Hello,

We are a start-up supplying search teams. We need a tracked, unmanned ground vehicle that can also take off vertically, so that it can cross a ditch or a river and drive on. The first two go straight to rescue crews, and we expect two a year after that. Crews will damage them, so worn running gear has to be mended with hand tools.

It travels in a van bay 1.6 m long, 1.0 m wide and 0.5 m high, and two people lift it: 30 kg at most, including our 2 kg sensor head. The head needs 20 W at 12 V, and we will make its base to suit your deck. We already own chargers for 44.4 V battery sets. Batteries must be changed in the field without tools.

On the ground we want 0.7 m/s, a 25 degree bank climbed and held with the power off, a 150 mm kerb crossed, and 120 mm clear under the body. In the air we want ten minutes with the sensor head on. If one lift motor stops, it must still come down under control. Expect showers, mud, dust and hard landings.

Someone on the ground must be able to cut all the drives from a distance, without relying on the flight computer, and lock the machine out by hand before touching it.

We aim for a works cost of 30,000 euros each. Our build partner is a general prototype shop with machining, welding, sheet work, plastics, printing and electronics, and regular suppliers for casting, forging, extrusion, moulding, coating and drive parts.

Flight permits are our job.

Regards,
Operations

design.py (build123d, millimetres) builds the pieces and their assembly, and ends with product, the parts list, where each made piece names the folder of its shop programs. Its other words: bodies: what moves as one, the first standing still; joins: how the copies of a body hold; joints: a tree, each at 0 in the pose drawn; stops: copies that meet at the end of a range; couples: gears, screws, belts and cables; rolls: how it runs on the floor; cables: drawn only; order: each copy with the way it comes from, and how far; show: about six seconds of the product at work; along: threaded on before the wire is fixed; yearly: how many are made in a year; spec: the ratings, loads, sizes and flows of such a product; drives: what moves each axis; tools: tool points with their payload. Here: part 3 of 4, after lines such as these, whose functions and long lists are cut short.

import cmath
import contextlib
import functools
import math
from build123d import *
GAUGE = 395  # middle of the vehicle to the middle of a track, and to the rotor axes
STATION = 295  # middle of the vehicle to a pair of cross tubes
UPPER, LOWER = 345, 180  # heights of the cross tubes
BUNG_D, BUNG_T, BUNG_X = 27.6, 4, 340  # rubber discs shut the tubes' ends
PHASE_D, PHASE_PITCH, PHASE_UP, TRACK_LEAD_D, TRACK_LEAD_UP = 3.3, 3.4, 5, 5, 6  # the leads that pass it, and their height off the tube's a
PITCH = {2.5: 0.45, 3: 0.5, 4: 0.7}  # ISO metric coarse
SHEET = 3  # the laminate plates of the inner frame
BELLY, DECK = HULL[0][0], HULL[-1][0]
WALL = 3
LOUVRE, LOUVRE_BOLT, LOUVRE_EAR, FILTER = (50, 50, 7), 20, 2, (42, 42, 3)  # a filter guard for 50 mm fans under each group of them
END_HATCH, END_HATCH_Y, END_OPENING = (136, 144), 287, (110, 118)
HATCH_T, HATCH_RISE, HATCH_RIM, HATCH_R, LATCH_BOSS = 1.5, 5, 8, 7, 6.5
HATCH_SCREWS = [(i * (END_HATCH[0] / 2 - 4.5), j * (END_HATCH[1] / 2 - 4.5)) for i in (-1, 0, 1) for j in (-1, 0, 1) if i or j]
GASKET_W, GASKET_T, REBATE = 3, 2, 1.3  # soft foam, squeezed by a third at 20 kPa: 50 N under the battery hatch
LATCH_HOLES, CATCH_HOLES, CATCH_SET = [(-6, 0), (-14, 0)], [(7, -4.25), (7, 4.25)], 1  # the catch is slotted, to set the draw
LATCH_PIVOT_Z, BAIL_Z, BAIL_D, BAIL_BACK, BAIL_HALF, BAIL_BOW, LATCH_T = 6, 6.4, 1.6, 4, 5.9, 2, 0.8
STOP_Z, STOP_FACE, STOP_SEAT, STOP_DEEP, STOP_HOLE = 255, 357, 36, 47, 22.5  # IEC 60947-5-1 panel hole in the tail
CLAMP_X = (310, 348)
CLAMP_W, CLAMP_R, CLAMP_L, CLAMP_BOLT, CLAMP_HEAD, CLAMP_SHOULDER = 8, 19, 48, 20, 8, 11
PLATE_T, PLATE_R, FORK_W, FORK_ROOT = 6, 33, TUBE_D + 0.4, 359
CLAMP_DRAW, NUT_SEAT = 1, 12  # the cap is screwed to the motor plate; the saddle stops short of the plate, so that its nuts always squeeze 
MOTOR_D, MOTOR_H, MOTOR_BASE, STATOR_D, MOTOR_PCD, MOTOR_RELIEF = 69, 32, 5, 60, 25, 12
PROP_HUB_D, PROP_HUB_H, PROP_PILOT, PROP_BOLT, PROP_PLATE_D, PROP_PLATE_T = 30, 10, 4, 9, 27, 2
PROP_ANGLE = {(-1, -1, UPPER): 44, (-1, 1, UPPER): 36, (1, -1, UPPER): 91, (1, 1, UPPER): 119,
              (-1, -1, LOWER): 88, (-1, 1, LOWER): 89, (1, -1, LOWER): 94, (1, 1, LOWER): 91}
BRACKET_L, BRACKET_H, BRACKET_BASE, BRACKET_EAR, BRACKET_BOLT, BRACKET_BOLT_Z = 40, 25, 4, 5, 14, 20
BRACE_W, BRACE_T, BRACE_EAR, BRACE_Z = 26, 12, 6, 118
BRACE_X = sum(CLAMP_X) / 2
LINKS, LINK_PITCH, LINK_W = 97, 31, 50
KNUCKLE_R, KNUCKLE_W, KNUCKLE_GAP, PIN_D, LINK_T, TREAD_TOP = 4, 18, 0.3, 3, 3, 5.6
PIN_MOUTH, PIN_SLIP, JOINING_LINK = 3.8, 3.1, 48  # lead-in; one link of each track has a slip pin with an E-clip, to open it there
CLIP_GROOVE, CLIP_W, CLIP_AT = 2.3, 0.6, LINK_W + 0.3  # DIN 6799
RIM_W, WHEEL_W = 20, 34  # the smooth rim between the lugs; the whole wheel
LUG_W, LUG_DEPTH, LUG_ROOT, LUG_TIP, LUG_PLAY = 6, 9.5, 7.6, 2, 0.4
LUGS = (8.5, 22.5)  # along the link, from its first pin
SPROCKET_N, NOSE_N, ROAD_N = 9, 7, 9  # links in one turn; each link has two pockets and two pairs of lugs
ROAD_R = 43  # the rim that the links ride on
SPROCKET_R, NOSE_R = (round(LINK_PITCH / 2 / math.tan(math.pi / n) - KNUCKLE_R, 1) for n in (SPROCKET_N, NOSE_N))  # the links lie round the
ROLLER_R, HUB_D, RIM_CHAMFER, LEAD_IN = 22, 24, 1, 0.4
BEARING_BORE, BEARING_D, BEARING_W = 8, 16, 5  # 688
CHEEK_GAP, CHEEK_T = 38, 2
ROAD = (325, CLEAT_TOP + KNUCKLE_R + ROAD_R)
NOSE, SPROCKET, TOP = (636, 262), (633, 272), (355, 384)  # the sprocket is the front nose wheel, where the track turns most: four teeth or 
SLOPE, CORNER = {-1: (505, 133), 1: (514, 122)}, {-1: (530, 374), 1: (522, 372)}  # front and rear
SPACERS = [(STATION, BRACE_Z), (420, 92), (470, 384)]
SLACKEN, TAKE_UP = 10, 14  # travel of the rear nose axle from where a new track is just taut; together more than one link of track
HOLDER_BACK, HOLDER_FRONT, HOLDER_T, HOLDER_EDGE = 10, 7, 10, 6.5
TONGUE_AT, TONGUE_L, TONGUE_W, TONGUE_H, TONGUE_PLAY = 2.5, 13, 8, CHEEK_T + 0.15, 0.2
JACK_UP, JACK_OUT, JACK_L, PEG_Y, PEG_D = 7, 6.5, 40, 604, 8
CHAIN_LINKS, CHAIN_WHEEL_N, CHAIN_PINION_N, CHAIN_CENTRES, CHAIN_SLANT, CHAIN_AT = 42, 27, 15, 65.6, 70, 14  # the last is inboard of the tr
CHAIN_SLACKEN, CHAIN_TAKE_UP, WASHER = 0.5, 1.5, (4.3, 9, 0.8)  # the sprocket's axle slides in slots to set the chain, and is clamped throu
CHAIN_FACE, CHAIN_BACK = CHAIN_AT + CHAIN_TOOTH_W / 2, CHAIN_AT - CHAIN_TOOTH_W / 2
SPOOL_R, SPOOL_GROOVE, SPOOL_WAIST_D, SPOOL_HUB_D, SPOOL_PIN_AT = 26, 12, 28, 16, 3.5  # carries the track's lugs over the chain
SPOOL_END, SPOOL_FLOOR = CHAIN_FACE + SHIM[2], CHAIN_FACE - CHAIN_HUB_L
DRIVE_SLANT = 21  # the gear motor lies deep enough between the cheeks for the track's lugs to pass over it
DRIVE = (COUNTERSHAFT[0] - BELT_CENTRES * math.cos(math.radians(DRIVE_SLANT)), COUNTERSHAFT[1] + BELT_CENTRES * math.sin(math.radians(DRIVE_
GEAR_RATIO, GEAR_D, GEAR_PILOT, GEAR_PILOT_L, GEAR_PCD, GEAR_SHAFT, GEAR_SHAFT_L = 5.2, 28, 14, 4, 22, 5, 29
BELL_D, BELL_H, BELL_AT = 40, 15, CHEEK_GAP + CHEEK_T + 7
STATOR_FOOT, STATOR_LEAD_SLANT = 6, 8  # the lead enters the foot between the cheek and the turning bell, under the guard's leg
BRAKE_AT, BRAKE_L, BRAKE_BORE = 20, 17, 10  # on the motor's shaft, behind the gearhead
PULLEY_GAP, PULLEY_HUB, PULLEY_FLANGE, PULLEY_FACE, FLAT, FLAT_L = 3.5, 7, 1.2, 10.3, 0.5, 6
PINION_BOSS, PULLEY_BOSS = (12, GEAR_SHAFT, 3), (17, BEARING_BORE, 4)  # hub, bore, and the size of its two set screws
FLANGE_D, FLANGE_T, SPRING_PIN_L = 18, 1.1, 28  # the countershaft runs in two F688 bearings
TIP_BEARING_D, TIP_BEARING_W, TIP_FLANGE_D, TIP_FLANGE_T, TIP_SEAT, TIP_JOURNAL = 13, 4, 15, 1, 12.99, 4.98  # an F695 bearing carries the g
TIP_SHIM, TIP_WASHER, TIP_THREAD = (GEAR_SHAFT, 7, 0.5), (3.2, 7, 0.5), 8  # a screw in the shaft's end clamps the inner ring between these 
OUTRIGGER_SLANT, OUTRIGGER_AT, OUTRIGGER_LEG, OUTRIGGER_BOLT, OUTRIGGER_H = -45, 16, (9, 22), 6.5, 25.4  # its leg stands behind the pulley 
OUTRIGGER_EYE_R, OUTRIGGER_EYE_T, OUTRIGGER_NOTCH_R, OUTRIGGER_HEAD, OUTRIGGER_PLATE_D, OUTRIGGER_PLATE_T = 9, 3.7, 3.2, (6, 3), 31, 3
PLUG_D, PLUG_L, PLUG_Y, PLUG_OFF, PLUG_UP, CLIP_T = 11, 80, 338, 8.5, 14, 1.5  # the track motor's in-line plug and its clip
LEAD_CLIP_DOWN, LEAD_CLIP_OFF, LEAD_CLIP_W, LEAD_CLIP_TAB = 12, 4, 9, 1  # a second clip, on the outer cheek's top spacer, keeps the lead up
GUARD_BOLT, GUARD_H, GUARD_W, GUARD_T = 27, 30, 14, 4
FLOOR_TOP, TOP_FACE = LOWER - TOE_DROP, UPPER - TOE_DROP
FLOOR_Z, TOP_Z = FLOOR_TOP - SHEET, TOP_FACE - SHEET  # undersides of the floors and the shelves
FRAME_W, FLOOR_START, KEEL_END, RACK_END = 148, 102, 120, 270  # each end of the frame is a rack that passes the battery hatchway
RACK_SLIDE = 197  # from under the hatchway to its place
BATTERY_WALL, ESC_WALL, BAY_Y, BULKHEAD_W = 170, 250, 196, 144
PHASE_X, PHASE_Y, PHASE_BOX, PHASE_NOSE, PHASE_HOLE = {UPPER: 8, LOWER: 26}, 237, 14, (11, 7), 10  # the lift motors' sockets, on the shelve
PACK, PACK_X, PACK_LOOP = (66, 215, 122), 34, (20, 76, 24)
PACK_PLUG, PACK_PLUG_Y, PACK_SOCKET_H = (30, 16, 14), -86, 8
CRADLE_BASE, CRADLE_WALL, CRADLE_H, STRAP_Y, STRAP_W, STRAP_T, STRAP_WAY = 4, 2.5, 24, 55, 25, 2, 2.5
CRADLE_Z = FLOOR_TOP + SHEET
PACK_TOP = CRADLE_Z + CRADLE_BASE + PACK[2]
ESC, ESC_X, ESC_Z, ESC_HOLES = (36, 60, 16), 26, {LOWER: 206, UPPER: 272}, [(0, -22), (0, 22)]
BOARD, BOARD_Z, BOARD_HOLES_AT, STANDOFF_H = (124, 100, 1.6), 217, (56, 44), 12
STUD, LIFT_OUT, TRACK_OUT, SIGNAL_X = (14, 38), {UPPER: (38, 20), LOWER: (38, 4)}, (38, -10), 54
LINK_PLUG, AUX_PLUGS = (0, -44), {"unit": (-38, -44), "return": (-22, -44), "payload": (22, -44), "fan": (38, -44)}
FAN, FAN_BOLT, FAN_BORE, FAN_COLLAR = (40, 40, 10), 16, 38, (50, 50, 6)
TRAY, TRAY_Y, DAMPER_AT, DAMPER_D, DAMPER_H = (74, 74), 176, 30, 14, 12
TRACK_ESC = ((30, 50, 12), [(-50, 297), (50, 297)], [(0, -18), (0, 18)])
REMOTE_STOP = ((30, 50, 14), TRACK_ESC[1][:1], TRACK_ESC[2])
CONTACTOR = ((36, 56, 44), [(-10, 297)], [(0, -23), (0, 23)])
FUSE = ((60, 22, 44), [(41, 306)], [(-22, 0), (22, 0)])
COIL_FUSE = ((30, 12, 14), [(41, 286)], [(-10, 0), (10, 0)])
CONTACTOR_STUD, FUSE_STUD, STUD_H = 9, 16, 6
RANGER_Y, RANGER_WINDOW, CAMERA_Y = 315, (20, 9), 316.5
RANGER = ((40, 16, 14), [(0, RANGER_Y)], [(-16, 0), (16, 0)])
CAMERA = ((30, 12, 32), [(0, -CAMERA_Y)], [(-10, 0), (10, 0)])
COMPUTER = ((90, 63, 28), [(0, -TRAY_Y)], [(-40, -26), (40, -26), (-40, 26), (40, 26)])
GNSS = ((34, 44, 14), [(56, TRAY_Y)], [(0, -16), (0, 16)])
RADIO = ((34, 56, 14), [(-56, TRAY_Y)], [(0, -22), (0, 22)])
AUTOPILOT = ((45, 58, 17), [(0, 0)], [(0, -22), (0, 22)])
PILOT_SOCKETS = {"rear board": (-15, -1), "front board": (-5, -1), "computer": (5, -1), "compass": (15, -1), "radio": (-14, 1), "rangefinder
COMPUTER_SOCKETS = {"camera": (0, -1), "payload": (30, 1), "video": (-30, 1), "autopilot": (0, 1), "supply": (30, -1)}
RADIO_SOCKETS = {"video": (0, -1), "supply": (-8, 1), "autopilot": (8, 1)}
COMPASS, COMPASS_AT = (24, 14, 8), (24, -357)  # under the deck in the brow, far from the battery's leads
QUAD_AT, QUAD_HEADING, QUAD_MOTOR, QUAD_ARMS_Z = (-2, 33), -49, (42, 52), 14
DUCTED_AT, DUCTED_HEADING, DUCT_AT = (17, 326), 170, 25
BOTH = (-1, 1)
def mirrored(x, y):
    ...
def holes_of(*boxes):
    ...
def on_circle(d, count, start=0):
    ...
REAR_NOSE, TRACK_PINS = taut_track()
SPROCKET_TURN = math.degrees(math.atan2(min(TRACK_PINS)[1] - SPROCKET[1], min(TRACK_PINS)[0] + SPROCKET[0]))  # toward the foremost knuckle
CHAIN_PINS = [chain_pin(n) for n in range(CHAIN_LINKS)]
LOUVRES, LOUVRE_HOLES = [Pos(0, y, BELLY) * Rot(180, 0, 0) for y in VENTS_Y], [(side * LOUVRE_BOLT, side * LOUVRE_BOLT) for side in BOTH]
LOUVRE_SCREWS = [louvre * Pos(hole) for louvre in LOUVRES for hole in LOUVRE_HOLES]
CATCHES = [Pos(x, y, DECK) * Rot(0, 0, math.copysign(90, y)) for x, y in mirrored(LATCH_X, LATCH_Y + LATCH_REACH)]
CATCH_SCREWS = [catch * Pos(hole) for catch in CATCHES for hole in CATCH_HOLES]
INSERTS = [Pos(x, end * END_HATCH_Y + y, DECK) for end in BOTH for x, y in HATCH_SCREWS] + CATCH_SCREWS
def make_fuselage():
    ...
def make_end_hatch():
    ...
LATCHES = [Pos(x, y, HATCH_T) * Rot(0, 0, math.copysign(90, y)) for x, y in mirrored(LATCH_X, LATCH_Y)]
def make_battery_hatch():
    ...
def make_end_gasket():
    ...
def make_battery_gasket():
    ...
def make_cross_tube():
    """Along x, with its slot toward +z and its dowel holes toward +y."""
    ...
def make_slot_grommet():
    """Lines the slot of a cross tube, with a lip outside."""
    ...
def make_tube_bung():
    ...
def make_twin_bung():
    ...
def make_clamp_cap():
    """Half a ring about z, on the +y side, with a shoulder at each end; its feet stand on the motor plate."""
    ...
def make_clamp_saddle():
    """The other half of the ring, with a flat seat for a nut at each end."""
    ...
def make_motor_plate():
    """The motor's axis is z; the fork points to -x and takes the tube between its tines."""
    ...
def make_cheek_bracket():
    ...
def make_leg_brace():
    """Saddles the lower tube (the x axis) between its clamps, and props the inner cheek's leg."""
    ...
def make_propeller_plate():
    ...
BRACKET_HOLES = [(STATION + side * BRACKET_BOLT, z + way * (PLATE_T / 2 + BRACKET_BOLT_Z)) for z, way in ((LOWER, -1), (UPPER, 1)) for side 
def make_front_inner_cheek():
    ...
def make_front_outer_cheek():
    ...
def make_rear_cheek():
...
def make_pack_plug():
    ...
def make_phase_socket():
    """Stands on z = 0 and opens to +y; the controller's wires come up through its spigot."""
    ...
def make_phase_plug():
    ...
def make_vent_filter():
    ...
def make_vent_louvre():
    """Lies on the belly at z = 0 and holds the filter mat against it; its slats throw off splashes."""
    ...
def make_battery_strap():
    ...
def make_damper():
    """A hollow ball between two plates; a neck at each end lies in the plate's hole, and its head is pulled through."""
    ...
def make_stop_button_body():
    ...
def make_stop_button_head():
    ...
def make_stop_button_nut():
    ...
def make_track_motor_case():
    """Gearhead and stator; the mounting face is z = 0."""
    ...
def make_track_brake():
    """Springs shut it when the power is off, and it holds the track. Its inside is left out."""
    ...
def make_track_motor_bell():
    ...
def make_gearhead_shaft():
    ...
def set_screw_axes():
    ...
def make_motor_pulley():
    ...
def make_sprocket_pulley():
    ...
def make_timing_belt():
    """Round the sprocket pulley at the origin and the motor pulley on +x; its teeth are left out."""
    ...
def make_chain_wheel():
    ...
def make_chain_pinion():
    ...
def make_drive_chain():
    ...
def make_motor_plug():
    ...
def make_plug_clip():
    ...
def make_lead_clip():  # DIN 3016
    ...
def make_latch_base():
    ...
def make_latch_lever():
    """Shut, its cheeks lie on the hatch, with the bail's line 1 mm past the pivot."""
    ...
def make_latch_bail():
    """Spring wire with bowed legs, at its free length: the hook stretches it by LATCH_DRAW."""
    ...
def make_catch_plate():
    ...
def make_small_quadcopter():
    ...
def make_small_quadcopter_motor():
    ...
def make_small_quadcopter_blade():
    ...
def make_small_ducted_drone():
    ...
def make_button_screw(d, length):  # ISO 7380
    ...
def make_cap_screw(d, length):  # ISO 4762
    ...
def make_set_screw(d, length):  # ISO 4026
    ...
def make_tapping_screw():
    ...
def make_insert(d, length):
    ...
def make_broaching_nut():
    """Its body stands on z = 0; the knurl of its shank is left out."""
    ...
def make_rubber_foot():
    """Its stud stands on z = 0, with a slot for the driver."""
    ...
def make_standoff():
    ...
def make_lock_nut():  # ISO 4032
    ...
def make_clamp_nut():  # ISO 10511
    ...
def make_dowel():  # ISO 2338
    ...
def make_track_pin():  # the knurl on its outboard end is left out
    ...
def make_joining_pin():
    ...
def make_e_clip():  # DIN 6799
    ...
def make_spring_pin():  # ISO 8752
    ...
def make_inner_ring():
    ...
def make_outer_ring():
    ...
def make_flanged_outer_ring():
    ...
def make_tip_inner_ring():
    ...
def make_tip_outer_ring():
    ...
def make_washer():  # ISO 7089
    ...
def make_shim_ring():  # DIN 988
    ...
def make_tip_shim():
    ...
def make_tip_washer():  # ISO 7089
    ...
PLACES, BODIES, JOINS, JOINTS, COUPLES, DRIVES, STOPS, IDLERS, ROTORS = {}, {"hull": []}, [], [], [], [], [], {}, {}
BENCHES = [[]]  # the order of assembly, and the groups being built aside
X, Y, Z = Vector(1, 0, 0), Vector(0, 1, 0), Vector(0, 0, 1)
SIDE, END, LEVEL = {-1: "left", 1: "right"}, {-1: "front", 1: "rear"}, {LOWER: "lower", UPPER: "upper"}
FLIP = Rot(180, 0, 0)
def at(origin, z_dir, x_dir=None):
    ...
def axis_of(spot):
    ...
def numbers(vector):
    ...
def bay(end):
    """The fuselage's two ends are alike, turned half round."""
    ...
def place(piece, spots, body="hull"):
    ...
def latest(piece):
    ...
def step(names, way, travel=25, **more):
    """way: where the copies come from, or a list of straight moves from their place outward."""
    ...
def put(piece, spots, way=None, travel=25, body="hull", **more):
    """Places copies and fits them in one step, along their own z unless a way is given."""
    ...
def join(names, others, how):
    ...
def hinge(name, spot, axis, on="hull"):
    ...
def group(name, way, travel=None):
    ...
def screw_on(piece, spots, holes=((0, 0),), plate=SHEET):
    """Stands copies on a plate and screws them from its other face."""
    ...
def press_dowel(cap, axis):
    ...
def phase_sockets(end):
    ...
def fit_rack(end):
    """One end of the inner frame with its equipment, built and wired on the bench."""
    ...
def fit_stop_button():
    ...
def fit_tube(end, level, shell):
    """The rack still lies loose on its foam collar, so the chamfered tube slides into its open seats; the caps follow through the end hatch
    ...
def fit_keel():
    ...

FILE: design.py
def fit_fuselage():
    """The racks go down through the battery hatchway and slide home; they are hung on the tubes, and keel and stringers join them.
    Boards, fuses and contactor are reached from the battery bay. To draw a rack, its plugs are pulled, and four screws under the end hatch free it from its seats."""
    shell = put("Fuselage", [Location()])
    join(put("Insert M2.5", INSERTS) + put("Insert M2.5", LOUVRE_SCREWS), shell, "press")  # melted in
    for louvre in LOUVRES:
        step(place("Vent filter", [louvre]) + place("Vent louvre", [louvre]), -Z)
    put("Button screw M2.5x5", [spot * Pos(0, 0, LOUVRE_EAR) for spot in LOUVRE_SCREWS])
    for piece, box, free in (("Camera", CAMERA, Y * 30), ("Rangefinder", RANGER, Z * WALL)):  # both are bedded in sealant round their windows
        put(piece, [Pos(*box[1][0], BELLY + WALL)], [free, Z * (DECK - BELLY)])
        put("Button screw M3x8", [Pos(x, y, BELLY) * FLIP for x, y in holes_of(box)])
    fit_stop_button()
    join(put("Compass", [Pos(*COMPASS_AT, DECK - WALL - COMPASS[2])], [-Z * 3, Y * 25, Z * 20]), shell, "glue")
    for end in BOTH:
        with group(f"{END[end]} rack", [-Y * end * RACK_SLIDE, Z * (DECK - BELLY + 10)]):
            fit_rack(end)
    tubes = {(end, level): fit_tube(end, level, shell) for end in BOTH for level in LEVEL}
    fit_keel()
    put("Catch plate", CATCHES)
    put("Button screw M2.5x4", [spot * Pos(0, 0, LATCH_T) for spot in CATCH_SCREWS])
    return tubes

def fit_lift_unit(side, end, level, tube):
    """Upper motors hang and lower ones stand; the rotors of a pair, and neighbours, turn opposite ways."""
    name = f"{END[end]} {SIDE[side]} {LEVEL[level]} rotor"
    way = 1 if level == LOWER else -1
    hub = at((side * GAUGE, end * STATION, level), Z * way, X * side)
    foot, back = hub * Pos(0, 0, PLATE_T / 2), hub * FLIP * Pos(0, 0, PLATE_T / 2)
    bell = at(foot.position, Z * way, X.rotate(Axis.Z, PROP_ANGLE[side, end, level]))
    camber_up = Pos(0, 0, MOTOR_H) if way > 0 else Pos(0, 0, MOTOR_H + PROP_HUB_H) * FLIP  # a hanging propeller has its top face against the motor
    ROTORS[name] = side * end * way
    rings = [(side * x, end * STATION, level) for x in CLAMP_X]
    bolts = [Pos(x, y + k * CLAMP_BOLT, z) for x, y, z in rings for k in BOTH]
    # A cord draws the motor's wires through the tube, and the bung with them
    join(put("Twin bung" if (end, level) == (-1, UPPER) else "Tube bung", [at((side * BUNG_X, end * STATION, level), X * side, Z * way)]), tube, "press")
    with group(name, [Z * 3, X * side * 80]):
        put("Motor plate", [hub])
        caps = put("Clamp cap", [at(spot, X, Y) for spot in rings], Z)
        put("Cap screw M3x25", [bolt * Pos(0, 0, CLAMP_HEAD) for bolt in bolts], travel=30)  # threaded up to the head; their ends are the saddles' studs
        for cap, spot in zip(caps, rings):
            press_dowel(cap, spot)
        motor = place("Lift motor base", [foot]) + place("Lift motor windings", [foot]) + place("Lift motor bell", [bell], name)
        step(motor, Z * way)
        put("Cheek bracket", [back])
        put("Cap screw M4x14", [back * Pos(x, y, BRACKET_BASE) for x, y in on_circle(MOTOR_PCD, 4, 45)], travel=40)
        put("CCW propeller" if ROTORS[name] > 0 else "CW propeller", [bell * camber_up], Z * way, body=name)
        put("Propeller plate", [bell * Pos(0, 0, MOTOR_H + PROP_HUB_H)], body=name)
        put("Button screw M3x16", [bell * Pos(x, y, MOTOR_H + PROP_HUB_H + PROP_PLATE_T) for x, y in on_circle(2 * PROP_BOLT, 2)], body=name)
    past_blade = [-X * side * 130, -Z * 10, -Y * end * 60]
    join(put("Clamp saddle", [at(spot, -X, Y) for spot in rings], [-Z * 13.5, *past_blade]) + caps, tube, "clamp")
    put("Clamp nut", [bolt * Pos(0, 0, -NUT_SEAT) * FLIP for bolt in bolts], [-Z * 8, *past_blade])
    hinge(name, hub, Z)
    DRIVES.append({"joint": name, "by": [motor[0], motor[2]], "rated": 1.1, "peak": 2, "speed": 36000})


def on_cheek(side, end, spot, face, out=0):
    """A place on the bare face of the inner (-1) or outer (1) cheek, with z out of it."""
    return at((side * (GAUGE + face * (CHEEK_GAP / 2 + CHEEK_T + out)), end * spot[0], spot[1]), X * side * face, Y)


def wheel_place(side, end, spot, rim=0, links=1):
    """With z inboard, and turned so that its notches take those lugs of the links that reach inside its rim."""
    centre = Vector(side * GAUGE, end * spot[0], spot[1])
    tips = [(link * Pos(0, y, -LUG_DEPTH)).position - centre for link in link_places(side) for y in LUGS]
    pull = sum(cmath.rect(rim - tip.length, 2 * links * math.atan2(tip.Z, tip.Y)) for tip in tips if tip.length < rim)
    return at(centre, -X * side, Y.rotate(Axis.X, math.degrees(cmath.phase(pull)) / (2 * links)))


@functools.cache
def link_places(side):
    return [Pos(side * GAUGE, *a) * Rot(math.degrees(math.atan2(b[1] - a[1], b[0] - a[0])), 0, 0) for a, b in zip(TRACK_PINS, TRACK_PINS[1:])]


def link_name(side, n):
    k = BOTH.index(side) + 1
    return f"Joining link-{k}" if n == JOINING_LINK else f"Track link-{2 * (n - (n > JOINING_LINK)) + k}"


def fit_wheel(name, piece, spot, carrier="hull"):
    """A wheel on its fixed axle, with two bearings between collars."""
    wheel = put(piece, [spot], body=name)
    axle = put("Axle", [spot], travel=45, body=carrier)
    for seat in (spot, spot * FLIP):
        seat = seat * Pos(0, 0, WHEEL_W / 2 - BEARING_W)
        inner, outer = place("Bearing inner ring", [seat], carrier), place("Bearing outer ring", [seat], name)
        step(inner + outer, axis_of(seat), 12)
        join(inner, axle, "press")
        join(outer, wheel, "press")
        put("Axle collar", [seat * Pos(0, 0, BEARING_W)], travel=5, body=carrier)
    hinge(name, spot, X, carrier)
    return wheel


def fit_idler(name, piece, spot, rim, carrier="hull"):
    with group(name, -axis_of(spot), 45):
        fit_wheel(name, piece, spot, carrier)
    IDLERS[name] = rim + KNUCKLE_R


def fit_sprocket(name, spot):
    """Screws hold the chain wheel on the sprocket, and spring pins carry its torque."""
    sprocket = fit_wheel(name, "Drive sprocket", spot)
    join(put("Insert M3", [spot * Pos(x, y, CHAIN_BACK) for x, y in CHAIN_WHEEL_SCREWS], body=name), sprocket, "press")  # melted in
    wheel = put("Chain wheel", [spot], body=name)
    put("Button screw M3x8", [spot * Pos(x, y, CHAIN_FACE) for x, y in CHAIN_WHEEL_SCREWS], body=name)
    join(put("Spring pin", [spot * Pos(x, y, CHAIN_FACE - SPRING_PIN_L) for x, y in CHAIN_WHEEL_PINS], travel=35, body=name), sprocket + wheel, "press")
    return wheel


def fit_countershaft(name, spot):
    """One spring pin keys the chain pinion and the spool to the shaft."""
    pinned, rings = [], []
    for piece in ("Spool roller", "Chain pinion", "Sprocket shaft"):
        pinned += put(piece, [spot], travel=50, body=name)
    join(put("Spring pin", [spot * Pos(0, 0, SPOOL_PIN_AT) * Rot(0, 90, 0) * Pos(0, 0, -SPRING_PIN_L / 2)], travel=50, body=name), pinned, "press")
    put("Shim ring", [spot * Pos(0, 0, CHAIN_FACE)], travel=30, body=name)
    for end in (spot, spot * FLIP):
        put("Axle collar", [end * Pos(0, 0, SPOOL_END)], travel=30, body=name)
        seat = end * Pos(0, 0, CHEEK_GAP / 2 - FLANGE_T)
        inner, outer = place("Flanged bearing inner ring", [seat], name), place("Flanged bearing outer ring", [seat])
        step(inner + outer, axis_of(seat), 30)
        join(inner, pinned[-1:], "press")
        rings.append(outer)
    hinge(name, spot, X)
    return rings


def fit_chain_drive(side):
    """The endless chain is hung on the sprocket and the countershaft, and they go onto the inner cheek together."""
    track, countershaft, along = f"{SIDE[side]} track", f"{SIDE[side]} countershaft", Y.rotate(Axis.X, CHAIN_SLANT)
    plane = at((side * GAUGE, -SPROCKET[0], SPROCKET[1]), X, along)
    centre, bush = ((plane * Pos(point)).position for point in ((CHAIN_CENTRES, 0), max(CHAIN_PINS, key=lambda pin: pin.X)))
    shaft = at(centre, -X * side, bush - centre)
    with group(f"{SIDE[side]} chain drive", X * side, 70):
        wheel = fit_sprocket(track, at(plane.position, -X * side, Y.rotate(Axis.X, SPROCKET_TURN)))
        with group(countershaft, along, 30):
            rings = fit_countershaft(countershaft, shaft)
        chain = place("Drive chain", [plane * Pos(0, 0, -side * CHAIN_AT)])  # dry wax lubricant, which holds no grit
        BENCHES[-1].append({"put": chain, "in_place": "wound"})
    COUPLES.append({"follows": countershaft, "drive": track, "between": [latest("Chain pinion"), *wheel], "belt": chain[0]})
    return shaft, rings


def clamp_sprocket_axle(side, face):
    """At 3.5 N m, once the axle is drawn along its slots until the chain has 2 mm of play."""
    put("Washer M4", [on_cheek(side, -1, SPROCKET, face)], travel=12)
    put("Cap screw M4x10", [on_cheek(side, -1, SPROCKET, face, WASHER[2])], travel=12)


def fit_track_motor(side):
    """On the outer cheek, before that goes on: the gear motor through its hole, and the guard over the bell."""
    track, motor, gearhead = (f"{SIDE[side]} {what}" for what in ("track", "track motor", "gearhead"))
    face = at((side * (GAUGE - CHEEK_GAP / 2), -DRIVE[0], DRIVE[1]), X * side, Y.rotate(Axis.X, OUTRIGGER_SLANT))
    unit = place("Track motor case", [face]) + place("Track motor bell", [face], motor) + place("Gearhead shaft", [face], gearhead)
    step(unit + place("Track brake", [face * Pos(0, 0, BRAKE_AT)]), X * side, 75)
    foot = at(on_cheek(side, -1, DRIVE, 1).position, X * side, Y.rotate(Axis.X, DRIVE_SLANT))
    feet = [foot * Pos(x, y) for x, y in on_circle(2 * GUARD_BOLT, 2)]
    with group(f"{SIDE[side]} guard", X * side, 30):
        guard = put("Motor guard", [foot])
        join(put("Insert M3", [spot * FLIP for spot in feet]), guard, "press")  # melted in
    put("Button screw M3x8", [spot * Pos(0, 0, -CHEEK_T) * FLIP for spot in feet])
    hinge(motor, face, X)
    hinge(gearhead, face, X)
    COUPLES.append({"follows": motor, "drive": gearhead, "ratio": GEAR_RATIO, "between": unit[1:], "unit": True})
    DRIVES.append({"joint": track, "by": unit[:2], "rated": 3.78, "peak": 9, "speed": 1067, "brake": True})
    return face


def fit_belt(side, face, shaft):
    countershaft, gearhead, wheels = f"{SIDE[side]} countershaft", f"{SIDE[side]} gearhead", []
    plate = face * FLIP * Pos(0, 0, CHEEK_T)
    put("Outrigger plate", [plate], travel=GEAR_SHAFT_L)
    put("Button screw M3x10", [plate * Pos(x, y, OUTRIGGER_PLATE_T) for x, y in on_circle(GEAR_PCD, 4, 45)], [-X * side * 40, Z * 80])
    small, large = plate * Pos(0, 0, PULLEY_GAP), shaft * Pos(0, 0, CHEEK_GAP / 2 + CHEEK_T + PULLEY_GAP)
    for piece, spot, (_, bore, screw), body in (("Motor pulley", small, PINION_BOSS, gearhead), ("Sprocket pulley", large, PULLEY_BOSS, countershaft)):
        wheels += put(piece, [spot], travel=GEAR_SHAFT_L, body=body)
        for axis, tip in zip(set_screw_axes(), (bore / 2 - FLAT, bore / 2)):
            put(f"Set screw M{screw}", [spot * axis * Pos(0, 0, tip + screw)], travel=8, body=body)
    middle = (large * Pos(0, 0, PULLEY_HUB + PULLEY_FLANGE + PULLEY_FACE / 2)).position
    belt = place("Timing belt", [at(middle, X, Y.rotate(Axis.X, DRIVE_SLANT))])
    BENCHES[-1].append({"put": belt, "in_place": "wound"})  # it is looped over the small pulley and walked onto the flangeless large one
    COUPLES.insert(-1, {"follows": gearhead, "drive": countershaft, "between": wheels, "belt": belt[0]})
    fit_outrigger(side, plate * Pos(0, 0, OUTRIGGER_PLATE_T + OUTRIGGER_H))


def fit_outrigger(side, top):
    """The shaft centres it while the belt is slack; once it is screwed down, it slides with the gear motor to tension the belt."""
    seat = top * Pos(0, 0, -OUTRIGGER_EYE_T - TIP_FLANGE_T)
    put("Tip shim", [seat * Pos(0, 0, -TIP_SHIM[2])], body=f"{SIDE[side]} gearhead")
    with group(f"{SIDE[side]} outrigger", axis_of(top), GEAR_SHAFT_L):
        outrigger = put("Outrigger", [top * FLIP])
        inner, outer = place("Tip bearing inner ring", [seat], f"{SIDE[side]} gearhead"), place("Tip bearing outer ring", [seat])
        step(inner + outer, -axis_of(top), GEAR_SHAFT_L)
        join(outer, outrigger, "press")
    put("Cap screw M3x25", [top * Pos(x, y, -OUTRIGGER_HEAD[1]) for x, y in OUTRIGGER_HOLES], travel=30)
    # The inner ring is a slip fit. A 0.5 mm feeler between plate and motor pulley sets the pulley, so that this screw doesn't pull on the gearhead
    put("Tip washer", [seat * Pos(0, 0, TIP_BEARING_W)], body=f"{SIDE[side]} gearhead")
    put("Button screw M3x8", [seat * Pos(0, 0, TIP_BEARING_W + TIP_WASHER[2])], body=f"{SIDE[side]} gearhead")


def fit_tensioner(side):
    """Two jack screws bear on pegs and push the rear nose axle along its slots until the track is taut; nuts lock them."""
    name, backed_off = f"{SIDE[side]} tensioner", {}
    for face, which in ((-1, "inner"), (1, "outer")):
        spot, jack = on_cheek(side, 1, REAR_NOSE, face, TONGUE_H - CHEEK_T), f"{SIDE[side]} {which} jack screw"
        top = spot * Pos(PEG_Y + PEG_D / 2 + JACK_L - REAR_NOSE[0], JACK_UP, JACK_OUT) * Rot(0, 90, 0)
        with group(f"{SIDE[side]} {which} holder", axis_of(spot), 25):
            put("Tension holder", [spot], body=name)
            put("Jack screw", [top], travel=JACK_L + 2, body=jack)
            put("Lock nut", [spot * Pos(-HOLDER_BACK, JACK_UP, JACK_OUT) * Rot(0, -90, 0)], body=name)
        put("Cap screw M4x20", [spot * Pos(0, 0, HOLDER_T)], body=name)
        backed_off[jack] = round(SLACKEN / PITCH[4] * 360)
        JOINTS.append({"name": jack, "type": "screw", "on": name, "moves": jack, "at": numbers(top.position), "axis": [0, 1, 0], "pitch": PITCH[4], "range": [0, backed_off[jack]]})
    bearing = [latest("Jack screw"), latest("Stop peg")]
    JOINTS.insert(0, {"name": name, "type": "slide", "on": "hull", "moves": name, "at": numbers((side * GAUGE, *REAR_NOSE)), "axis": [0, 1, 0], "range": [-SLACKEN, 0],
                      "after": backed_off, "holds_by": bearing})
    # A new, rigid track ends the slide's travel at 0. The slots go TAKE_UP further: about 10 mm stretch it to 80 N, and the rest is for wear
    hindmost = max(range(LINKS), key=lambda n: TRACK_PINS[n][0] + TRACK_PINS[n + 1][0])
    STOPS.extend([{"joint": name, "at": -SLACKEN, "between": bearing}, {"joint": name, "at": 0, "between": [latest("Nose wheel"), link_name(side, hindmost)]}])


def fit_cheek(side, end, face):
    piece = "Rear cheek" if end > 0 else "Front inner cheek" if face < 0 else "Front outer cheek"
    name = put(piece, [at((side * (GAUGE + face * (CHEEK_GAP + CHEEK_T) / 2), 0, 0), X * end, Y * end)], Y * end, 320)
    if end > 0:
        screw_on("Stop peg", [on_cheek(side, end, (PEG_Y, NOSE[1]), face) * Pos(0, JACK_UP)], plate=CHEEK_T)
    return name


def fit_end_frame(side, end):
    corner, front = f"{END[end]} {SIDE[side]}", end < 0
    with contextlib.nullcontext() if front else group(f"{corner} inner cheek", Y * end, 320):
        cheeks = fit_cheek(side, end, -1)
    put("Button screw M4x10", [on_cheek(side, end, spot, -1) for spot in (BRACKET_HOLES[:-1] if front else BRACKET_HOLES)], travel=12)
    brace = at((side * BRACE_X, end * STATION, LOWER), Z, X * side)
    put("Leg brace", [brace], -Z)
    put("Button screw M3x10", [brace * Pos(0, k * CLAMP_BOLT, -PLATE_T / 2 - BRACE_EAR) * FLIP for k in BOTH])
    put("Frame spacer", [at((side * GAUGE, end * y, z), X * side) for y, z in SPACERS])
    put("Button screw M4x16", [on_cheek(side, end, SPACERS[0], -1, BRACE_EAR)], travel=30)
    fit_idler(f"{corner} road wheel", "Road wheel", wheel_place(side, end, ROAD, ROAD_R, ROAD_N), ROAD_R)
    for which, spot in (("slope", SLOPE[end]), ("corner", CORNER[end]), ("top", TOP)):
        fit_idler(f"{corner} {which} roller", "Guide roller", wheel_place(side, end, spot), ROLLER_R)
    if not front:
        fit_idler(f"{corner} nose wheel", "Nose wheel", wheel_place(side, end, REAR_NOSE, NOSE_R, NOSE_N), NOSE_R, f"{SIDE[side]} tensioner")
    ties = [ROAD, SLOPE[end], CORNER[end], TOP, *SPACERS[1:]]
    put("Button screw M4x10", [on_cheek(side, end, spot, -1) for spot in ties], travel=12)
    if front:
        shaft, rings = fit_chain_drive(side)
        clamp_sprocket_axle(side, -1)
    with group(f"{corner} outer cheek", X * side, 75):
        cheeks += fit_cheek(side, end, 1)
        face = fit_track_motor(side) if front else None
    if front:
        put("Lead clip", [at(on_cheek(side, end, SPACERS[-1], 1).position, X * side, -Z)])
    put("Button screw M4x10", [on_cheek(side, end, spot, 1, LEAD_CLIP_TAB * (front and spot == SPACERS[-1])) for spot in ties + SPACERS[:1] + BRACKET_HOLES], travel=12)
    if not front:
        return fit_tensioner(side)
    for outer, plate in zip(rings, cheeks):
        join(outer, [plate], "press")
    clamp_sprocket_axle(side, 1)
    fit_belt(side, face, shaft)
    tab = at(on_cheek(side, end, BRACKET_HOLES[-1], -1).position, -X * side, Z)
    with group(f"{corner} plug", Z, 40):
        clip = put("Plug clip", [tab])
        join(put("Motor plug", [at((tab.position.X - side * PLUG_OFF, -PLUG_Y, tab.position.Z + PLUG_UP), -Y)]), clip, "clamp")
    put("Button screw M4x10", [tab * Pos(0, 0, 2 * CLIP_T - 0.2)], travel=12)


def fit_tracks():
    """Link by link round both sides; each pin is pressed into the outer knuckles of its link, and a slip pin closes the loop."""
    for n, pair in enumerate(zip(*(link_places(side) for side in BOTH))):
        put("Joining link" if n == JOINING_LINK else "Track link", list(pair), travel=15)
    for side in BOTH:
        ends = {n: link * Pos(-side * LINK_W / 2, LINK_PITCH) * Rot(0, side * 90, 0) for n, link in enumerate(link_places(side))}
        closing = ends.pop(JOINING_LINK)
        pins = put("Track pin", list(ends.values()), travel=LINK_W + 2)
        JOINS.extend([pin, link_name(side, n), "press"] for n, pin in zip(ends, pins))
        pin = put("Joining pin", [closing], -X * side, LINK_W + 4)
        join(put("E-clip", [closing * Pos(0, 0, CLIP_AT)], -closing.x_axis.direction, 10), pin, "snap")


def fit_packs_and_hatches():
    packs = put("Battery pack", [Pos(side * PACK_X, 0, CRADLE_Z + CRADLE_BASE) for side in BOTH], travel=DECK - FLOOR_TOP)
    join(["Battery strap-1", "Battery strap-2"], packs + ["Battery cradle-1"], "tie")  # they hang open until now, and close by hook and loop
    for pack, side in zip(packs, BOTH):
        join(put("Pack plug", [Pos(side * PACK_X, PACK_PLUG_Y, PACK_TOP + PACK_SOCKET_H)], travel=DECK - PACK_TOP), [pack], "press")
    for end in BOTH:
        for plug in put("Phase plug", phase_sockets(end), [Y * end * (PHASE_NOSE[1] + 1), Z * (DECK - TOP_Z)]):
            join([plug], [plug.replace("plug", "socket")], "press")
        join(put("End gasket", [Pos(0, end * END_HATCH_Y, DECK - REBATE)]), ["Fuselage-1"], "glue")
        put("End hatch", [Pos(0, end * END_HATCH_Y, DECK)])
        put("Button screw M2.5x5", [Pos(x, end * END_HATCH_Y + y, DECK + HATCH_T) for x, y in HATCH_SCREWS])
    join(put("Battery gasket", [Pos(0, 0, DECK - REBATE)]), ["Fuselage-1"], "glue")
    hatch = put("Battery hatch", [Pos(0, 0, DECK)])
    for latch in (Pos(0, 0, DECK) * spot for spot in LATCHES):
        parts = [name for piece in ("Latch base", "Latch lever", "Latch bail") for name in place(piece, [latch])]
        step(parts, [latch.x_axis.direction * 2.3, Z * 15])
        put("Tapping screw", [latch * Pos(x, y, LATCH_T) for x, y in LATCH_HOLES], travel=10, aside={parts[1]: [0, 0, 25]})  # the lever is swung open for this, not lifted
    # The two small drones only stand on the hatches, and are taken off before a run
    quad = Pos(*QUAD_AT, DECK + HATCH_T + HATCH_RISE) * Rot(0, 0, QUAD_HEADING)
    motors = [quad * Pos(x, y, QUAD_ARMS_Z + 3) for x, y in mirrored(*QUAD_MOTOR)]
    drone = place("Small quadcopter", [quad])
    step(drone + place("Small quadcopter motor", motors) + place("Small quadcopter blade", [motor * Pos(0, 0, 11) for motor in motors]), Z)
    join(drone, hatch, "rests")
    join(put("Small ducted drone", [Pos(*DUCTED_AT, DECK + HATCH_T + HATCH_RISE) * Rot(0, 0, DUCTED_HEADING)]), ["End hatch-2"], "rests")


def fit_all():
    for (end, level), tube in reversed(fit_fuselage().items()):  # upper units first, while a driver reaches their nuts
        for side in BOTH:
            fit_lift_unit(side, end, level, tube)
    for side, end in mirrored(1, 1):
        fit_end_frame(side, end)
    fit_tracks()
    fit_packs_and_hatches()


fit_all()


# ---------------------------------------------------------------- Harness
def lead(d, colour, *corners, frame=Location()):
    """A cable along straight runs; each corner is rounded to three diameters, or as far as the runs allow."""
    points = [(frame * Pos(corner)).position for corner in corners]
    runs = [b - a for a, b in zip(points, points[1:])]
    room = [run.length * (0.9 if k in (0, len(runs) - 1) else 0.48) for k, run in enumerate(runs)]
    through = [(points[0], runs[0])]
    for k, (before, after) in enumerate(zip(runs, runs[1:])):
        back = min(3.2 * d * math.tan(math.radians(before.get_angle(after)) / 2), room[k], room[k + 1])
        through += [(points[k + 1] - before.normalized() * back, before), (points[k + 1] + after.normalized() * back, after)]
    return {"d": d, "finish": f"{colour} rubber", "through": [["hull", numbers(point), numbers(run.normalized())] for point, run in through + [(points[-1], runs[-1])]]}


WALL_FACE = BATTERY_WALL - SHEET / 2
BOARD_FACE = WALL_FACE - STANDOFF_H - BOARD[2]
LUG_UP = 9  # the battery's leads end in ring lugs under rubber boots
STUDS_Y = WALL_FACE - CONTACTOR[0][2] + 1  # the lugs on fuse and contactor
ESC_FACE = ESC_WALL - SHEET / 2 - ESC[2]
RAIL_X, RAIL_Z = 79, TOP_FACE + SHEET + 2.5  # leads pass the racks and the packs here, and lie on the stringers
XT60_PITCH, XT30_PITCH = 7.2, 5


def terminal(spot, side=1, out=0):
    return side * spot[0], BOARD_FACE - out, BOARD_Z + spot[1]


def socket(box, base, spot, out=0):
    """A point on the axis of a socket (x, end) of a box that stands at base."""
    (_, long, high), (x, end) = box, spot
    return base[0] + x, base[1] + end * (long / 2 - 1.5 + out), base[2] + high / 2


def battery_leads():
    """Plus and minus lie side by side past the packs."""
    z, y, reach = PACK_TOP + PACK_SOCKET_H + PACK_PLUG[2] / 2, PACK_PLUG_Y, PACK_PLUG[1] / 2
    (fuse_x, fuse_z), (switch_x, switch_z) = FUSE[1][0], CONTACTOR[1][0]
    plus, minus = ([(side * (PACK_X - 8), y + reach, z), (side * 4.5, -45, z), (side * 4.5, 45, z)] for side in (1, -1))
    _, lug, stud_z = terminal(STUD, out=LUG_UP)
    return [lead(9, "red", *[(side * PACK_X, y - reach - out, z) for side, out in ((-1, 0), (-1, 32), (1, 32), (1, 0))]),  # the packs in series
            lead(9, "red", *plus, (fuse_x + FUSE_STUD, STUDS_Y, fuse_z)),
            lead(9, "red", (fuse_x - FUSE_STUD, STUDS_Y, fuse_z), (switch_x, STUDS_Y, switch_z + CONTACTOR_STUD)),
            lead(9, "red", (switch_x, STUDS_Y, switch_z - CONTACTOR_STUD), (0, STUDS_Y, stud_z + 16), terminal(STUD, 1, LUG_UP)),
            lead(9, "black", *minus, (-44, KEEL_END, z), terminal(STUD, -1, LUG_UP)),
            *[lead(7, colour, (STUD[0], end * lug, stud_z), (RAIL_X, end * (lug - 6), stud_z + 4 * end), (RAIL_X, end * (14 - lug), stud_z + 4 * end),
                   (STUD[0], end * (14 - lug), stud_z + 4 * end), (-STUD[0], -end * lug, stud_z)) for end, colour in ((1, "red"), (-1, "black"))]]  # board to board


def lift_leads(end, side, level):
    """Supply, signal, and three phase wires from the controller to its socket and from the plug to the motor."""
    z, (u, v), way, plug_x = ESC_Z[level], LIFT_OUT[level], 1 if level == LOWER else -1, PHASE_X[level]
    plug_y, plug_z, runs = PHASE_Y + 1.5 * PHASE_BOX, TOP_FACE + PHASE_BOX / 2, []
    for d, colour, x, out, beside, to in ((4, "red", u - XT60_PITCH / 2, 36, 73.5, 40), (4, "black", u + XT60_PITCH / 2, 31, 69, 34), (2, "white", SIGNAL_X, 16, 65.5, 28)):
        runs.append((d, colour, terminal((x, v)), terminal((x, v), out=out), terminal((beside, v), out=out), (beside, BATTERY_WALL + 12, BOARD_Z + v), (to, ESC_FACE - 10, z - 20), (to, ESC_FACE, z - 20)))
    for k in (-PHASE_PITCH, 0, PHASE_PITCH):
        slot_x = PHASE_X[UPPER] + k
        if level == UPPER:
            tail, drop = [(slot_x + 6, PHASE_Y, z + ESC[1] / 2)], []
        else:
            tail = [(slot_x + 8, ESC_FACE, z + 20), (slot_x + 8, ESC_FACE - 8, z + 32), (slot_x + 8, ESC_FACE - 8, TOP_Z - 30)]
            drop = [(plug_x + k, RACK_END + 5, plug_z), (slot_x, RACK_END - 6, level + 2)]
        runs += [(PHASE_D, "black", *tail, (plug_x + k * 0.9, PHASE_Y, TOP_Z - 8), (plug_x + k * 0.9, PHASE_Y, TOP_Z)),
                 (PHASE_D, "black", (plug_x + k, plug_y, plug_z), *drop, (slot_x, STATION - k, level + way), (GAUGE - MOTOR_D / 2 + 1, STATION - k, level + (PHASE_UP + 0.2) * way))]
    return [lead(d, colour, *[(side * x, y, z) for x, y, z in corners], frame=bay(end)) for d, colour, *corners in runs]


def track_leads(side):
    (x, z), face, run = TRACK_ESC[1][1], WALL_FACE - TRACK_ESC[0][2], UPPER + 4
    plug_x, plug_z = GAUGE - CHEEK_GAP / 2 - CHEEK_T - PLUG_OFF, BRACKET_HOLES[-1][1] + PLUG_UP
    motor_x, mouth = GAUGE - CHEEK_GAP / 2 + BELL_AT - 0.5 - STATOR_FOOT / 2, UPPER + TRACK_LEAD_UP + 0.1
    clip_x, clip_y, clip_z = GAUGE + CHEEK_GAP / 2 + CHEEK_T + LEAD_CLIP_OFF, SPACERS[-1][0], SPACERS[-1][1] - LEAD_CLIP_DOWN
    (u, v), under, slant = TRACK_OUT, clip_z - 9, math.radians(STATOR_LEAD_SLANT)
    entry = [(motor_x, DRIVE[0] - r * math.cos(slant), DRIVE[1] - r * math.sin(slant)) for r in (BELL_D, BELL_D / 2 - 1)]
    runs = [*[(4, colour, terminal((u + k, v)), terminal((u + k, v), out=42), (x - 8 + k, BOARD_FACE - 42, z - 20), (x - 8 + k, face, z - 20))
              for colour, k in (("red", -XT30_PITCH / 2), ("black", XT30_PITCH / 2))],
            (2, "white", terminal((SIGNAL_X, TRACK_OUT[1])), terminal((SIGNAL_X, TRACK_OUT[1]), out=42), (SIGNAL_X, BOARD_FACE - 42, z - 20), (SIGNAL_X, face, z - 20)),
            (TRACK_LEAD_D, "black", (x, face, z + 19), (x, KEEL_END + 4, z + 19), (x, KEEL_END + 4, run), (x, 222, run), (8, 250, run), (8, STATION, run),
             (plug_x, STATION, mouth), (plug_x, STATION - 34, mouth), (plug_x, STATION - 34, plug_z), (plug_x, PLUG_Y - PLUG_L / 2, plug_z)),
            (TRACK_LEAD_D, "black", (plug_x, PLUG_Y + PLUG_L / 2, plug_z), (plug_x, 386, plug_z), (plug_x, 406, under), (clip_x, 440, under),
             (clip_x, clip_y - 11, clip_z), (clip_x, clip_y + 11, clip_z), *entry)]
    return [lead(d, colour, *[(side * x, y, z) for x, y, z in corners], frame=bay(-1)) for d, colour, *corners in runs]

def control_leads():
    def pilot(name, out=0):
        return socket(AUTOPILOT[0], (0, TRAY_Y, TOP_FACE + DAMPER_H + SHEET), PILOT_SOCKETS[name], out)

    def computer(name, out=0):
        return socket(COMPUTER[0], (*COMPUTER[1][0], TOP_FACE), COMPUTER_SOCKETS[name], out)

    def radio(name, out=0):
        return socket(RADIO[0], (*RADIO[1][0], TOP_FACE), RADIO_SOCKETS[name], out)

    low, high, gap, unit_x = BOARD_Z + LINK_PLUG[1], pilot("radio")[2], RACK_END + 4, AUX_PLUGS["unit"][0]
    receiver, compass = ([socket(*box, (0, 1), out) for out in (0, 18)] for box in ((GNSS[0], (*GNSS[1][0], TOP_FACE)), (COMPASS, (*COMPASS_AT, DECK - WALL - COMPASS[2]))))
    return [lead(4, "grey", terminal(LINK_PLUG), (0, 128, low), (-RAIL_X, 128, low), (-RAIL_X, 141, 250), (-RAIL_X, 141, high), (-40, 130, high), pilot("rear board", 18), pilot("rear board")),
            lead(4, "grey", (0, -BOARD_FACE, low), (0, -128, low), (-RAIL_X, -128, low), (-RAIL_X, -148, RAIL_Z), (-RAIL_X, 118, RAIL_Z), pilot("front board", 30), pilot("front board")),
            lead(3, "grey", computer("autopilot"), computer("autopilot", 30), (RAIL_X, -116, RAIL_Z), (RAIL_X, 118, RAIL_Z), pilot("computer", 30), pilot("computer")),
            lead(3, "grey", *compass, (62, -325, compass[0][2]), (62, -RACK_END, compass[0][2]), (RAIL_X + 5, -150, RAIL_Z), (RAIL_X + 5, 124, RAIL_Z), pilot("compass", 24), pilot("compass")),
            lead(3, "grey", *receiver, pilot("receiver", 12), pilot("receiver")),
            lead(3, "grey", radio("autopilot"), radio("autopilot", 14), pilot("radio", 13), pilot("radio")),
            lead(3, "blue", radio("video"), radio("video", 12), (-RAIL_X - 6, 134, RAIL_Z + 1), (-RAIL_X - 6, -112, RAIL_Z + 6), computer("video", 30), computer("video")),
            lead(3, "grey", (0, RANGER_Y, BELLY + WALL + RANGER[0][2]), (0, RANGER_Y, 205), (0, gap, 230), (0, gap, high), pilot("rangefinder")),
            lead(3, "grey", (0, -CAMERA_Y, BELLY + WALL + CAMERA[0][2]), (0, -CAMERA_Y, 205), (0, -gap, 230), (0, -gap, UPPER + 2), (0, 10 - PHASE_Y, UPPER + 2), computer("camera", 8), computer("camera")),
            *[lead(3, "black", (end * unit_x, end * BOARD_FACE, low), (end * unit_x, end * 136, low), (-end * RAIL_X, end * 136, low), (-end * (RAIL_X + 4), end * 220, low + 40),
                   (-end * (RAIL_X + 6), end * 220, unit("supply")[2]), unit("supply", 16), unit("supply")) for end, unit in ((-1, computer), (1, radio))],
            *[lead(2, "black", terminal(AUX_PLUGS["fan"]), terminal(AUX_PLUGS["fan"], out=16), (68, BOARD_FACE - 16, 192), (68, BAY_Y, 192), (FAN[0] / 2 + 10, BAY_Y, FLOOR_TOP + 5),
                   (FAN[0] / 2, BAY_Y, FLOOR_TOP + 5), frame=bay(end)) for end in BOTH]]


def stop_leads():
    """From the main fuse through the coil fuse, the stop button and the remote stop to the contactor's coil, and back to the rear board's minus."""
    (x, z), half, y = COIL_FUSE[1][0], COIL_FUSE[0][0] / 2, WALL_FACE - COIL_FUSE[0][2] / 2
    (remote_x, remote_z), remote_half, stud_x = REMOTE_STOP[1][0], REMOTE_STOP[0][0] / 2, x - FUSE_STUD
    aft = [(RAIL_X - 3, y, z), (RAIL_X - 3, 190, z), (56, 236, z), (56, 264, z), (2, STATION, STOP_Z), (2, STOP_FACE - STOP_DEEP, STOP_Z)]
    return [lead(2, "red", (stud_x, STUDS_Y, FUSE[1][0][1] - 4), (stud_x + 5, STUDS_Y, z), (stud_x + 5, WALL_FACE - COIL_FUSE[0][2], z)),
            lead(2, "red", (x + half, y, z), *aft),
            lead(2, "yellow", (remote_x - remote_half, y, z), *[(-x, y, z) for x, y, z in aft]),
            *[lead(2, colour, (remote_x + remote_half, y - 3, remote_z + up), (CONTACTOR[1][0][0] - CONTACTOR[0][0] / 2 + 1, y - 3, remote_z + up)) for colour, up in (("yellow", 4), ("black", -4))],
            lead(2, "black", (remote_x, WALL_FACE - REMOTE_STOP[0][2], z - 8), (remote_x, BOARD_FACE - 16, z - 8), terminal((-26, 28), out=16), terminal(AUX_PLUGS["return"], out=16), terminal(AUX_PLUGS["return"]))]


CABLES = (battery_leads() + [cable for end, side in mirrored(1, 1) for level in LEVEL for cable in lift_leads(end, side, level)]
          + track_leads(-1) + track_leads(1) + control_leads() + stop_leads())


def copies(piece, shape):
    return [spot * shape for spot in PLACES[piece]]


if __name__ == "__main__":
    assembly = Compound(children=[
        *copies("Fuselage", make_fuselage()),  # Fuselage
        *copies("End hatch", make_end_hatch()),  # End hatch
        *copies("Battery hatch", make_battery_hatch()),  # Battery hatch
        *copies("End gasket", make_end_gasket()),  # End gasket
        *copies("Battery gasket", make_battery_gasket()),  # Battery gasket
        *copies("Fan collar", make_fan_collar()),  # Fan collar
        *copies("Tube bung", make_tube_bung()),  # Tube bung
        *copies("Twin bung", make_twin_bung()),  # Twin bung
        *copies("Front floor", make_floor()),  # Front floor
        *copies("Rear floor", make_floor()),  # Rear floor
        *copies("Front shelf", make_front_shelf()),  # Front shelf
        *copies("Rear shelf", make_rear_shelf()),  # Rear shelf
        *copies("Keel plate", make_keel_plate()),  # Keel plate
        *copies("Stringer", make_stringer()),  # Stringer
        *copies("Battery bulkhead", make_battery_bulkhead()),  # Battery bulkhead
        *copies("Controller bulkhead", make_controller_bulkhead()),  # Controller bulkhead
        *copies("Autopilot tray", make_autopilot_tray()),  # Autopilot tray
        *copies("Battery cradle", make_battery_cradle()),  # Battery cradle
        *copies("Power board", make_power_board()),  # Power board
        *copies("Cross tube", make_cross_tube()),  # Cross tube
        *copies("Tube seat", make_tube_seat()),  # Tube seat
        *copies("Clamp cap", make_clamp_cap()),  # Clamp cap
        *copies("Clamp saddle", make_clamp_saddle()),  # Clamp saddle
        *copies("Motor plate", make_motor_plate()),  # Motor plate
        *copies("Cheek bracket", make_cheek_bracket()),  # Cheek bracket
        *copies("Propeller plate", make_propeller_plate()),  # Propeller plate
        *copies("Leg brace", make_leg_brace()),  # Leg brace
        *copies("Front inner cheek", make_front_inner_cheek()),  # Front inner cheek
        *copies("Front outer cheek", make_front_outer_cheek()),  # Front outer cheek
        *copies("Rear cheek", make_rear_cheek()),  # Rear cheek
        *copies("Frame spacer", make_frame_spacer()),  # Frame spacer
        *copies("Axle", make_axle()),  # Axle
        *copies("Axle collar", make_axle_collar()),  # Axle collar
        *copies("Road wheel", make_road_wheel()),  # Road wheel
        *copies("Nose wheel", make_nose_wheel()),  # Nose wheel
        *copies("Guide roller", make_guide_roller()),  # Guide roller
        *copies("Drive sprocket", make_drive_sprocket()),  # Drive sprocket
        *copies("Sprocket shaft", make_sprocket_shaft()),  # Sprocket shaft
        *copies("Spool roller", make_spool_roller()),  # Spool roller
        *copies("Outrigger plate", make_outrigger_plate()),  # Outrigger plate
        *copies("Outrigger", make_outrigger()),  # Outrigger
        *copies("Tension holder", make_tension_holder()),  # Tension holder
        *copies("Stop peg", make_stop_peg()),  # Stop peg
        *copies("Motor guard", make_motor_guard()),  # Motor guard
        *copies("Track link", make_track_link()),  # Track link
        *copies("Joining link", make_joining_link()),  # Joining link
        *copies("Lift motor base", make_lift_motor_base()),  # Lift motor base
        *copies("Lift motor windings", make_lift_motor_windings()),  # Lift motor windings
        *copies("Lift motor bell", make_lift_motor_bell()),  # Lift motor bell
        *copies("CCW propeller", make_ccw_propeller()),  # CCW propeller
        *copies("CW propeller", make_cw_propeller()),  # CW propeller
        *copies("Track motor case", make_track_motor_case()),  # Track motor case
        *copies("Track motor bell", make_track_motor_bell()),  # Track motor bell
        *copies("Track brake", make_track_brake()),  # Track brake
        *copies("Gearhead shaft", make_gearhead_shaft()),  # Gearhead shaft
        *copies("Motor pulley", make_motor_pulley()),  # Motor pulley
        *copies("Sprocket pulley", make_sprocket_pulley()),  # Sprocket pulley
        *copies("Timing belt", make_timing_belt()),  # Timing belt
        *copies("Chain wheel", make_chain_wheel()),  # Chain wheel
        *copies("Chain pinion", make_chain_pinion()),  # Chain pinion
        *copies("Drive chain", make_drive_chain()),  # Drive chain
        *copies("Motor plug", make_motor_plug()),  # Motor plug
        *copies("Phase socket", make_phase_socket()),  # Phase socket
        *copies("Phase plug", make_phase_plug()),  # Phase plug
        *copies("Slot grommet", make_slot_grommet()),  # Slot grommet
        *copies("Plug clip", make_plug_clip()),  # Plug clip
        *copies("Lead clip", make_lead_clip()),  # Lead clip
        *copies("Battery pack", make_battery_pack()),  # Battery pack
        *copies("Pack plug", make_pack_plug()),  # Pack plug
        *copies("Battery strap", make_battery_strap()),  # Battery strap
        *copies("Lift controller", make_lift_controller()),  # Lift controller
        *copies("Track controller", make_track_controller()),  # Track controller
        *copies("Contactor", make_contactor()),  # Contactor
        *copies("Main fuse", make_main_fuse()),  # Main fuse
        *copies("Coil fuse", make_coil_fuse()),  # Coil fuse
        *copies("Remote stop", make_remote_stop()),  # Remote stop
        *copies("Autopilot", make_autopilot()),  # Autopilot
        *copies("Computer", make_computer()),  # Computer
        *copies("Satellite receiver", make_satellite_receiver()),  # Satellite receiver
        *copies("Compass", make_compass()),  # Compass
        *copies("Radio", make_radio()),  # Radio
        *copies("Camera", make_camera()),  # Camera
        *copies("Rangefinder", make_rangefinder()),  # Rangefinder
        *copies("Fan", make_fan()),  # Fan
        *copies("Vent filter", make_vent_filter()),  # Vent filter
        *copies("Vent louvre", make_vent_louvre()),  # Vent louvre
        *copies("Damper", make_damper()),  # Damper
        *copies("Standoff", make_standoff()),  # Standoff
        *copies("Stop button body", make_stop_button_body()),  # Stop button body
        *copies("Stop button head", make_stop_button_head()),  # Stop button head
        *copies("Stop button nut", make_stop_button_nut()),  # Stop button nut
        *copies("Latch base", make_latch_base()),  # Latch base
        *copies("Latch lever", make_latch_lever()),  # Latch lever
        *copies("Latch bail", make_latch_bail()),  # Latch bail
        *copies("Catch plate", make_catch_plate()),  # Catch plate
        *copies("Small quadcopter", make_small_quadcopter()),  # Small quadcopter
        *copies("Small quadcopter motor", make_small_quadcopter_motor()),  # Small quadcopter motor
        *copies("Small quadcopter blade", make_small_quadcopter_blade()),  # Small quadcopter blade
        *copies("Small ducted drone", make_small_ducted_drone()),  # Small ducted drone
        *copies("Bearing inner ring", make_inner_ring()),  # Bearing inner ring
        *copies("Bearing outer ring", make_outer_ring()),  # Bearing outer ring
        *copies("Flanged bearing inner ring", make_inner_ring()),  # Flanged bearing inner ring
        *copies("Flanged bearing outer ring", make_flanged_outer_ring()),  # Flanged bearing outer ring
        *copies("Tip bearing inner ring", make_tip_inner_ring()),  # Tip bearing inner ring
        *copies("Tip bearing outer ring", make_tip_outer_ring()),  # Tip bearing outer ring
        *copies("Shim ring", make_shim_ring()),  # Shim ring
        *copies("Tip shim", make_tip_shim()),  # Tip shim
        *copies("Tip washer", make_tip_washer()),  # Tip washer
        *copies("Washer M4", make_washer()),  # Washer M4
        *copies("Track pin", make_track_pin()),  # Track pin
        *copies("Joining pin", make_joining_pin()),  # Joining pin
        *copies("E-clip", make_e_clip()),  # E-clip
        *copies("Dowel", make_dowel()),  # Dowel
        *copies("Spring pin", make_spring_pin()),  # Spring pin
        *copies("Broaching nut", make_broaching_nut()),  # Broaching nut
        *copies("Rubber foot", make_rubber_foot()),  # Rubber foot
        *copies("Insert M2.5", make_insert(2.5, 3)),  # Insert M2.5
        *copies("Insert M3", make_insert(3, 5)),  # Insert M3
        *copies("Button screw M2.5x4", make_button_screw(2.5, 4)),  # Button screw M2.5x4
        *copies("Button screw M2.5x5", make_button_screw(2.5, 5)),  # Button screw M2.5x5
        *copies("Button screw M3x8", make_button_screw(3, 8)),  # Button screw M3x8
        *copies("Button screw M3x10", make_button_screw(3, 10)),  # Button screw M3x10
        *copies("Button screw M3x16", make_button_screw(3, 16)),  # Button screw M3x16
        *copies("Button screw M4x10", make_button_screw(4, 10)),  # Button screw M4x10
        *copies("Button screw M4x16", make_button_screw(4, 16)),  # Button screw M4x16
        *copies("Cap screw M3x20", make_cap_screw(3, 20)),  # Cap screw M3x20
        *copies("Cap screw M3x25", make_cap_screw(3, 25)),  # Cap screw M3x25
        *copies("Cap screw M4x10", make_cap_screw(4, 10)),  # Cap screw M4x10
        *copies("Cap screw M4x14", make_cap_screw(4, 14)),  # Cap screw M4x14
        *copies("Cap screw M4x20", make_cap_screw(4, 20)),  # Cap screw M4x20
        *copies("Set screw M3", make_set_screw(3, 3)),  # Set screw M3
        *copies("Set screw M4", make_set_screw(4, 4)),  # Set screw M4
        *copies("Jack screw", make_set_screw(4, JACK_L)),  # Jack screw
        *copies("Lock nut", make_lock_nut()),  # Lock nut
        *copies("Clamp nut", make_clamp_nut()),  # Clamp nut
        *copies("Tapping screw", make_tapping_screw()),  # Tapping screw
    ])


def bought(name, material, finish, grams, **more):
    return {"bought": name, "material": material, "finish": finish, "grams": grams, **more}


def tapped(d, holes, start, stop):
    return [{"male": False, "d": d, "pitch": PITCH[d], "from": [x, y, start], "to": [x, y, stop]} for x, y in holes]


def set_screw_holes(hub, bore, d):
    return [{"male": False, "d": d, "pitch": PITCH[d], "from": numbers((axis * Pos(0, 0, bore / 2)).position), "to": numbers((axis * Pos(0, 0, hub / 2)).position)} for axis in set_screw_axes()]


LAMINATE = "phenolic laminate"
FRAME_ALLOY = "aluminium 7075-T6"
NYLON = "PA6"
ASA = "ASA"
ALLOY, HARD_ALLOY, ACETAL = "aluminium 6061-T6", "aluminium 7075-T6", "acetal (POM)"
STAINLESS = "stainless steel 420"  # bar as sold, quenched and tempered to 700 MPa
STAINLESS_SHEET = "stainless steel 304"
GREY, CARBON, BLACK, BRIGHT = "#b4b6b2 paint", "#232426 plastic", "black plastic", "aluminium"
LIFT_MOTOR = "brushless outrunner motor 6010, 170 KV, 50 V 35 A, shaft 4"
TRACK_MOTOR = "brushless motor 48 V 100 W with Hall sensors, spring-applied brake 0.2 N m and planetary gearbox 28 mm, 5.2 to 1, output shaft 5 x 29 with its end tapped M3 x 8"
STOP_BUTTON = "emergency stop button 22 mm, twist release, 1 NC 60 V 2 A"
LATCH = "low toggle latch 30 long with a bowed spring-wire bail, plated steel, 200 N"
FILTER_GUARD = "louvred filter guard 50 x 50 with a washable foam mat"
FLANGED_BEARING = "flanged ball bearing F688-2RS, 8 x 16 x 5"
TIP_BEARING = "flanged ball bearing F695-2RS, 5 x 13 x 4"
QUADCOPTER = "camera quadcopter, 3 inch"


def driving(ahead, left, right):
    run = {"left": left, "right": right}
    return {"roll": ahead, **{f"{side} track": mm / (SPROCKET_N * LINK_PITCH) * 360 for side, mm in run.items()},
            **{name: math.degrees(run[name.split()[1]] / radius) for name, radius in IDLERS.items()}}


product = {
    "name": "Hybrid tracked and flying unmanned vehicle",
    "yearly": 2,
    "pieces": {
        "Fuselage": {"folder": "fuselage", "material": NYLON, "finish": GREY},
        "End hatch": {"folder": "end_hatch", "material": ASA, "finish": GREY},
        "Battery hatch": {"folder": "battery_hatch", "material": ASA, "finish": GREY},
        "End gasket": {"folder": "end_gasket", "material": "foam", "finish": "black foam"},
        "Battery gasket": {"folder": "battery_gasket", "material": "foam", "finish": "black foam"},
        "Fan collar": {"folder": "fan_collar", "material": "foam", "finish": "black foam"},
        "Tube bung": {"folder": "tube_bung", "material": "rubber", "finish": "black rubber"},
        "Twin bung": {"folder": "twin_bung", "material": "rubber", "finish": "black rubber"},
        "Front floor": {"folder": "floor", "material": LAMINATE, "finish": CARBON},
        "Rear floor": {"folder": "floor", "material": LAMINATE, "finish": CARBON},
        "Front shelf": {"folder": "front_shelf", "material": LAMINATE, "finish": CARBON},
        "Rear shelf": {"folder": "rear_shelf", "material": LAMINATE, "finish": CARBON},
        "Keel plate": {"folder": "keel_plate", "material": LAMINATE, "finish": CARBON},
        "Stringer": {"folder": "stringer", "material": LAMINATE, "finish": CARBON},
        "Battery bulkhead": {"folder": "battery_bulkhead", "material": LAMINATE, "finish": CARBON},
        "Controller bulkhead": {"folder": "controller_bulkhead", "material": LAMINATE, "finish": CARBON},
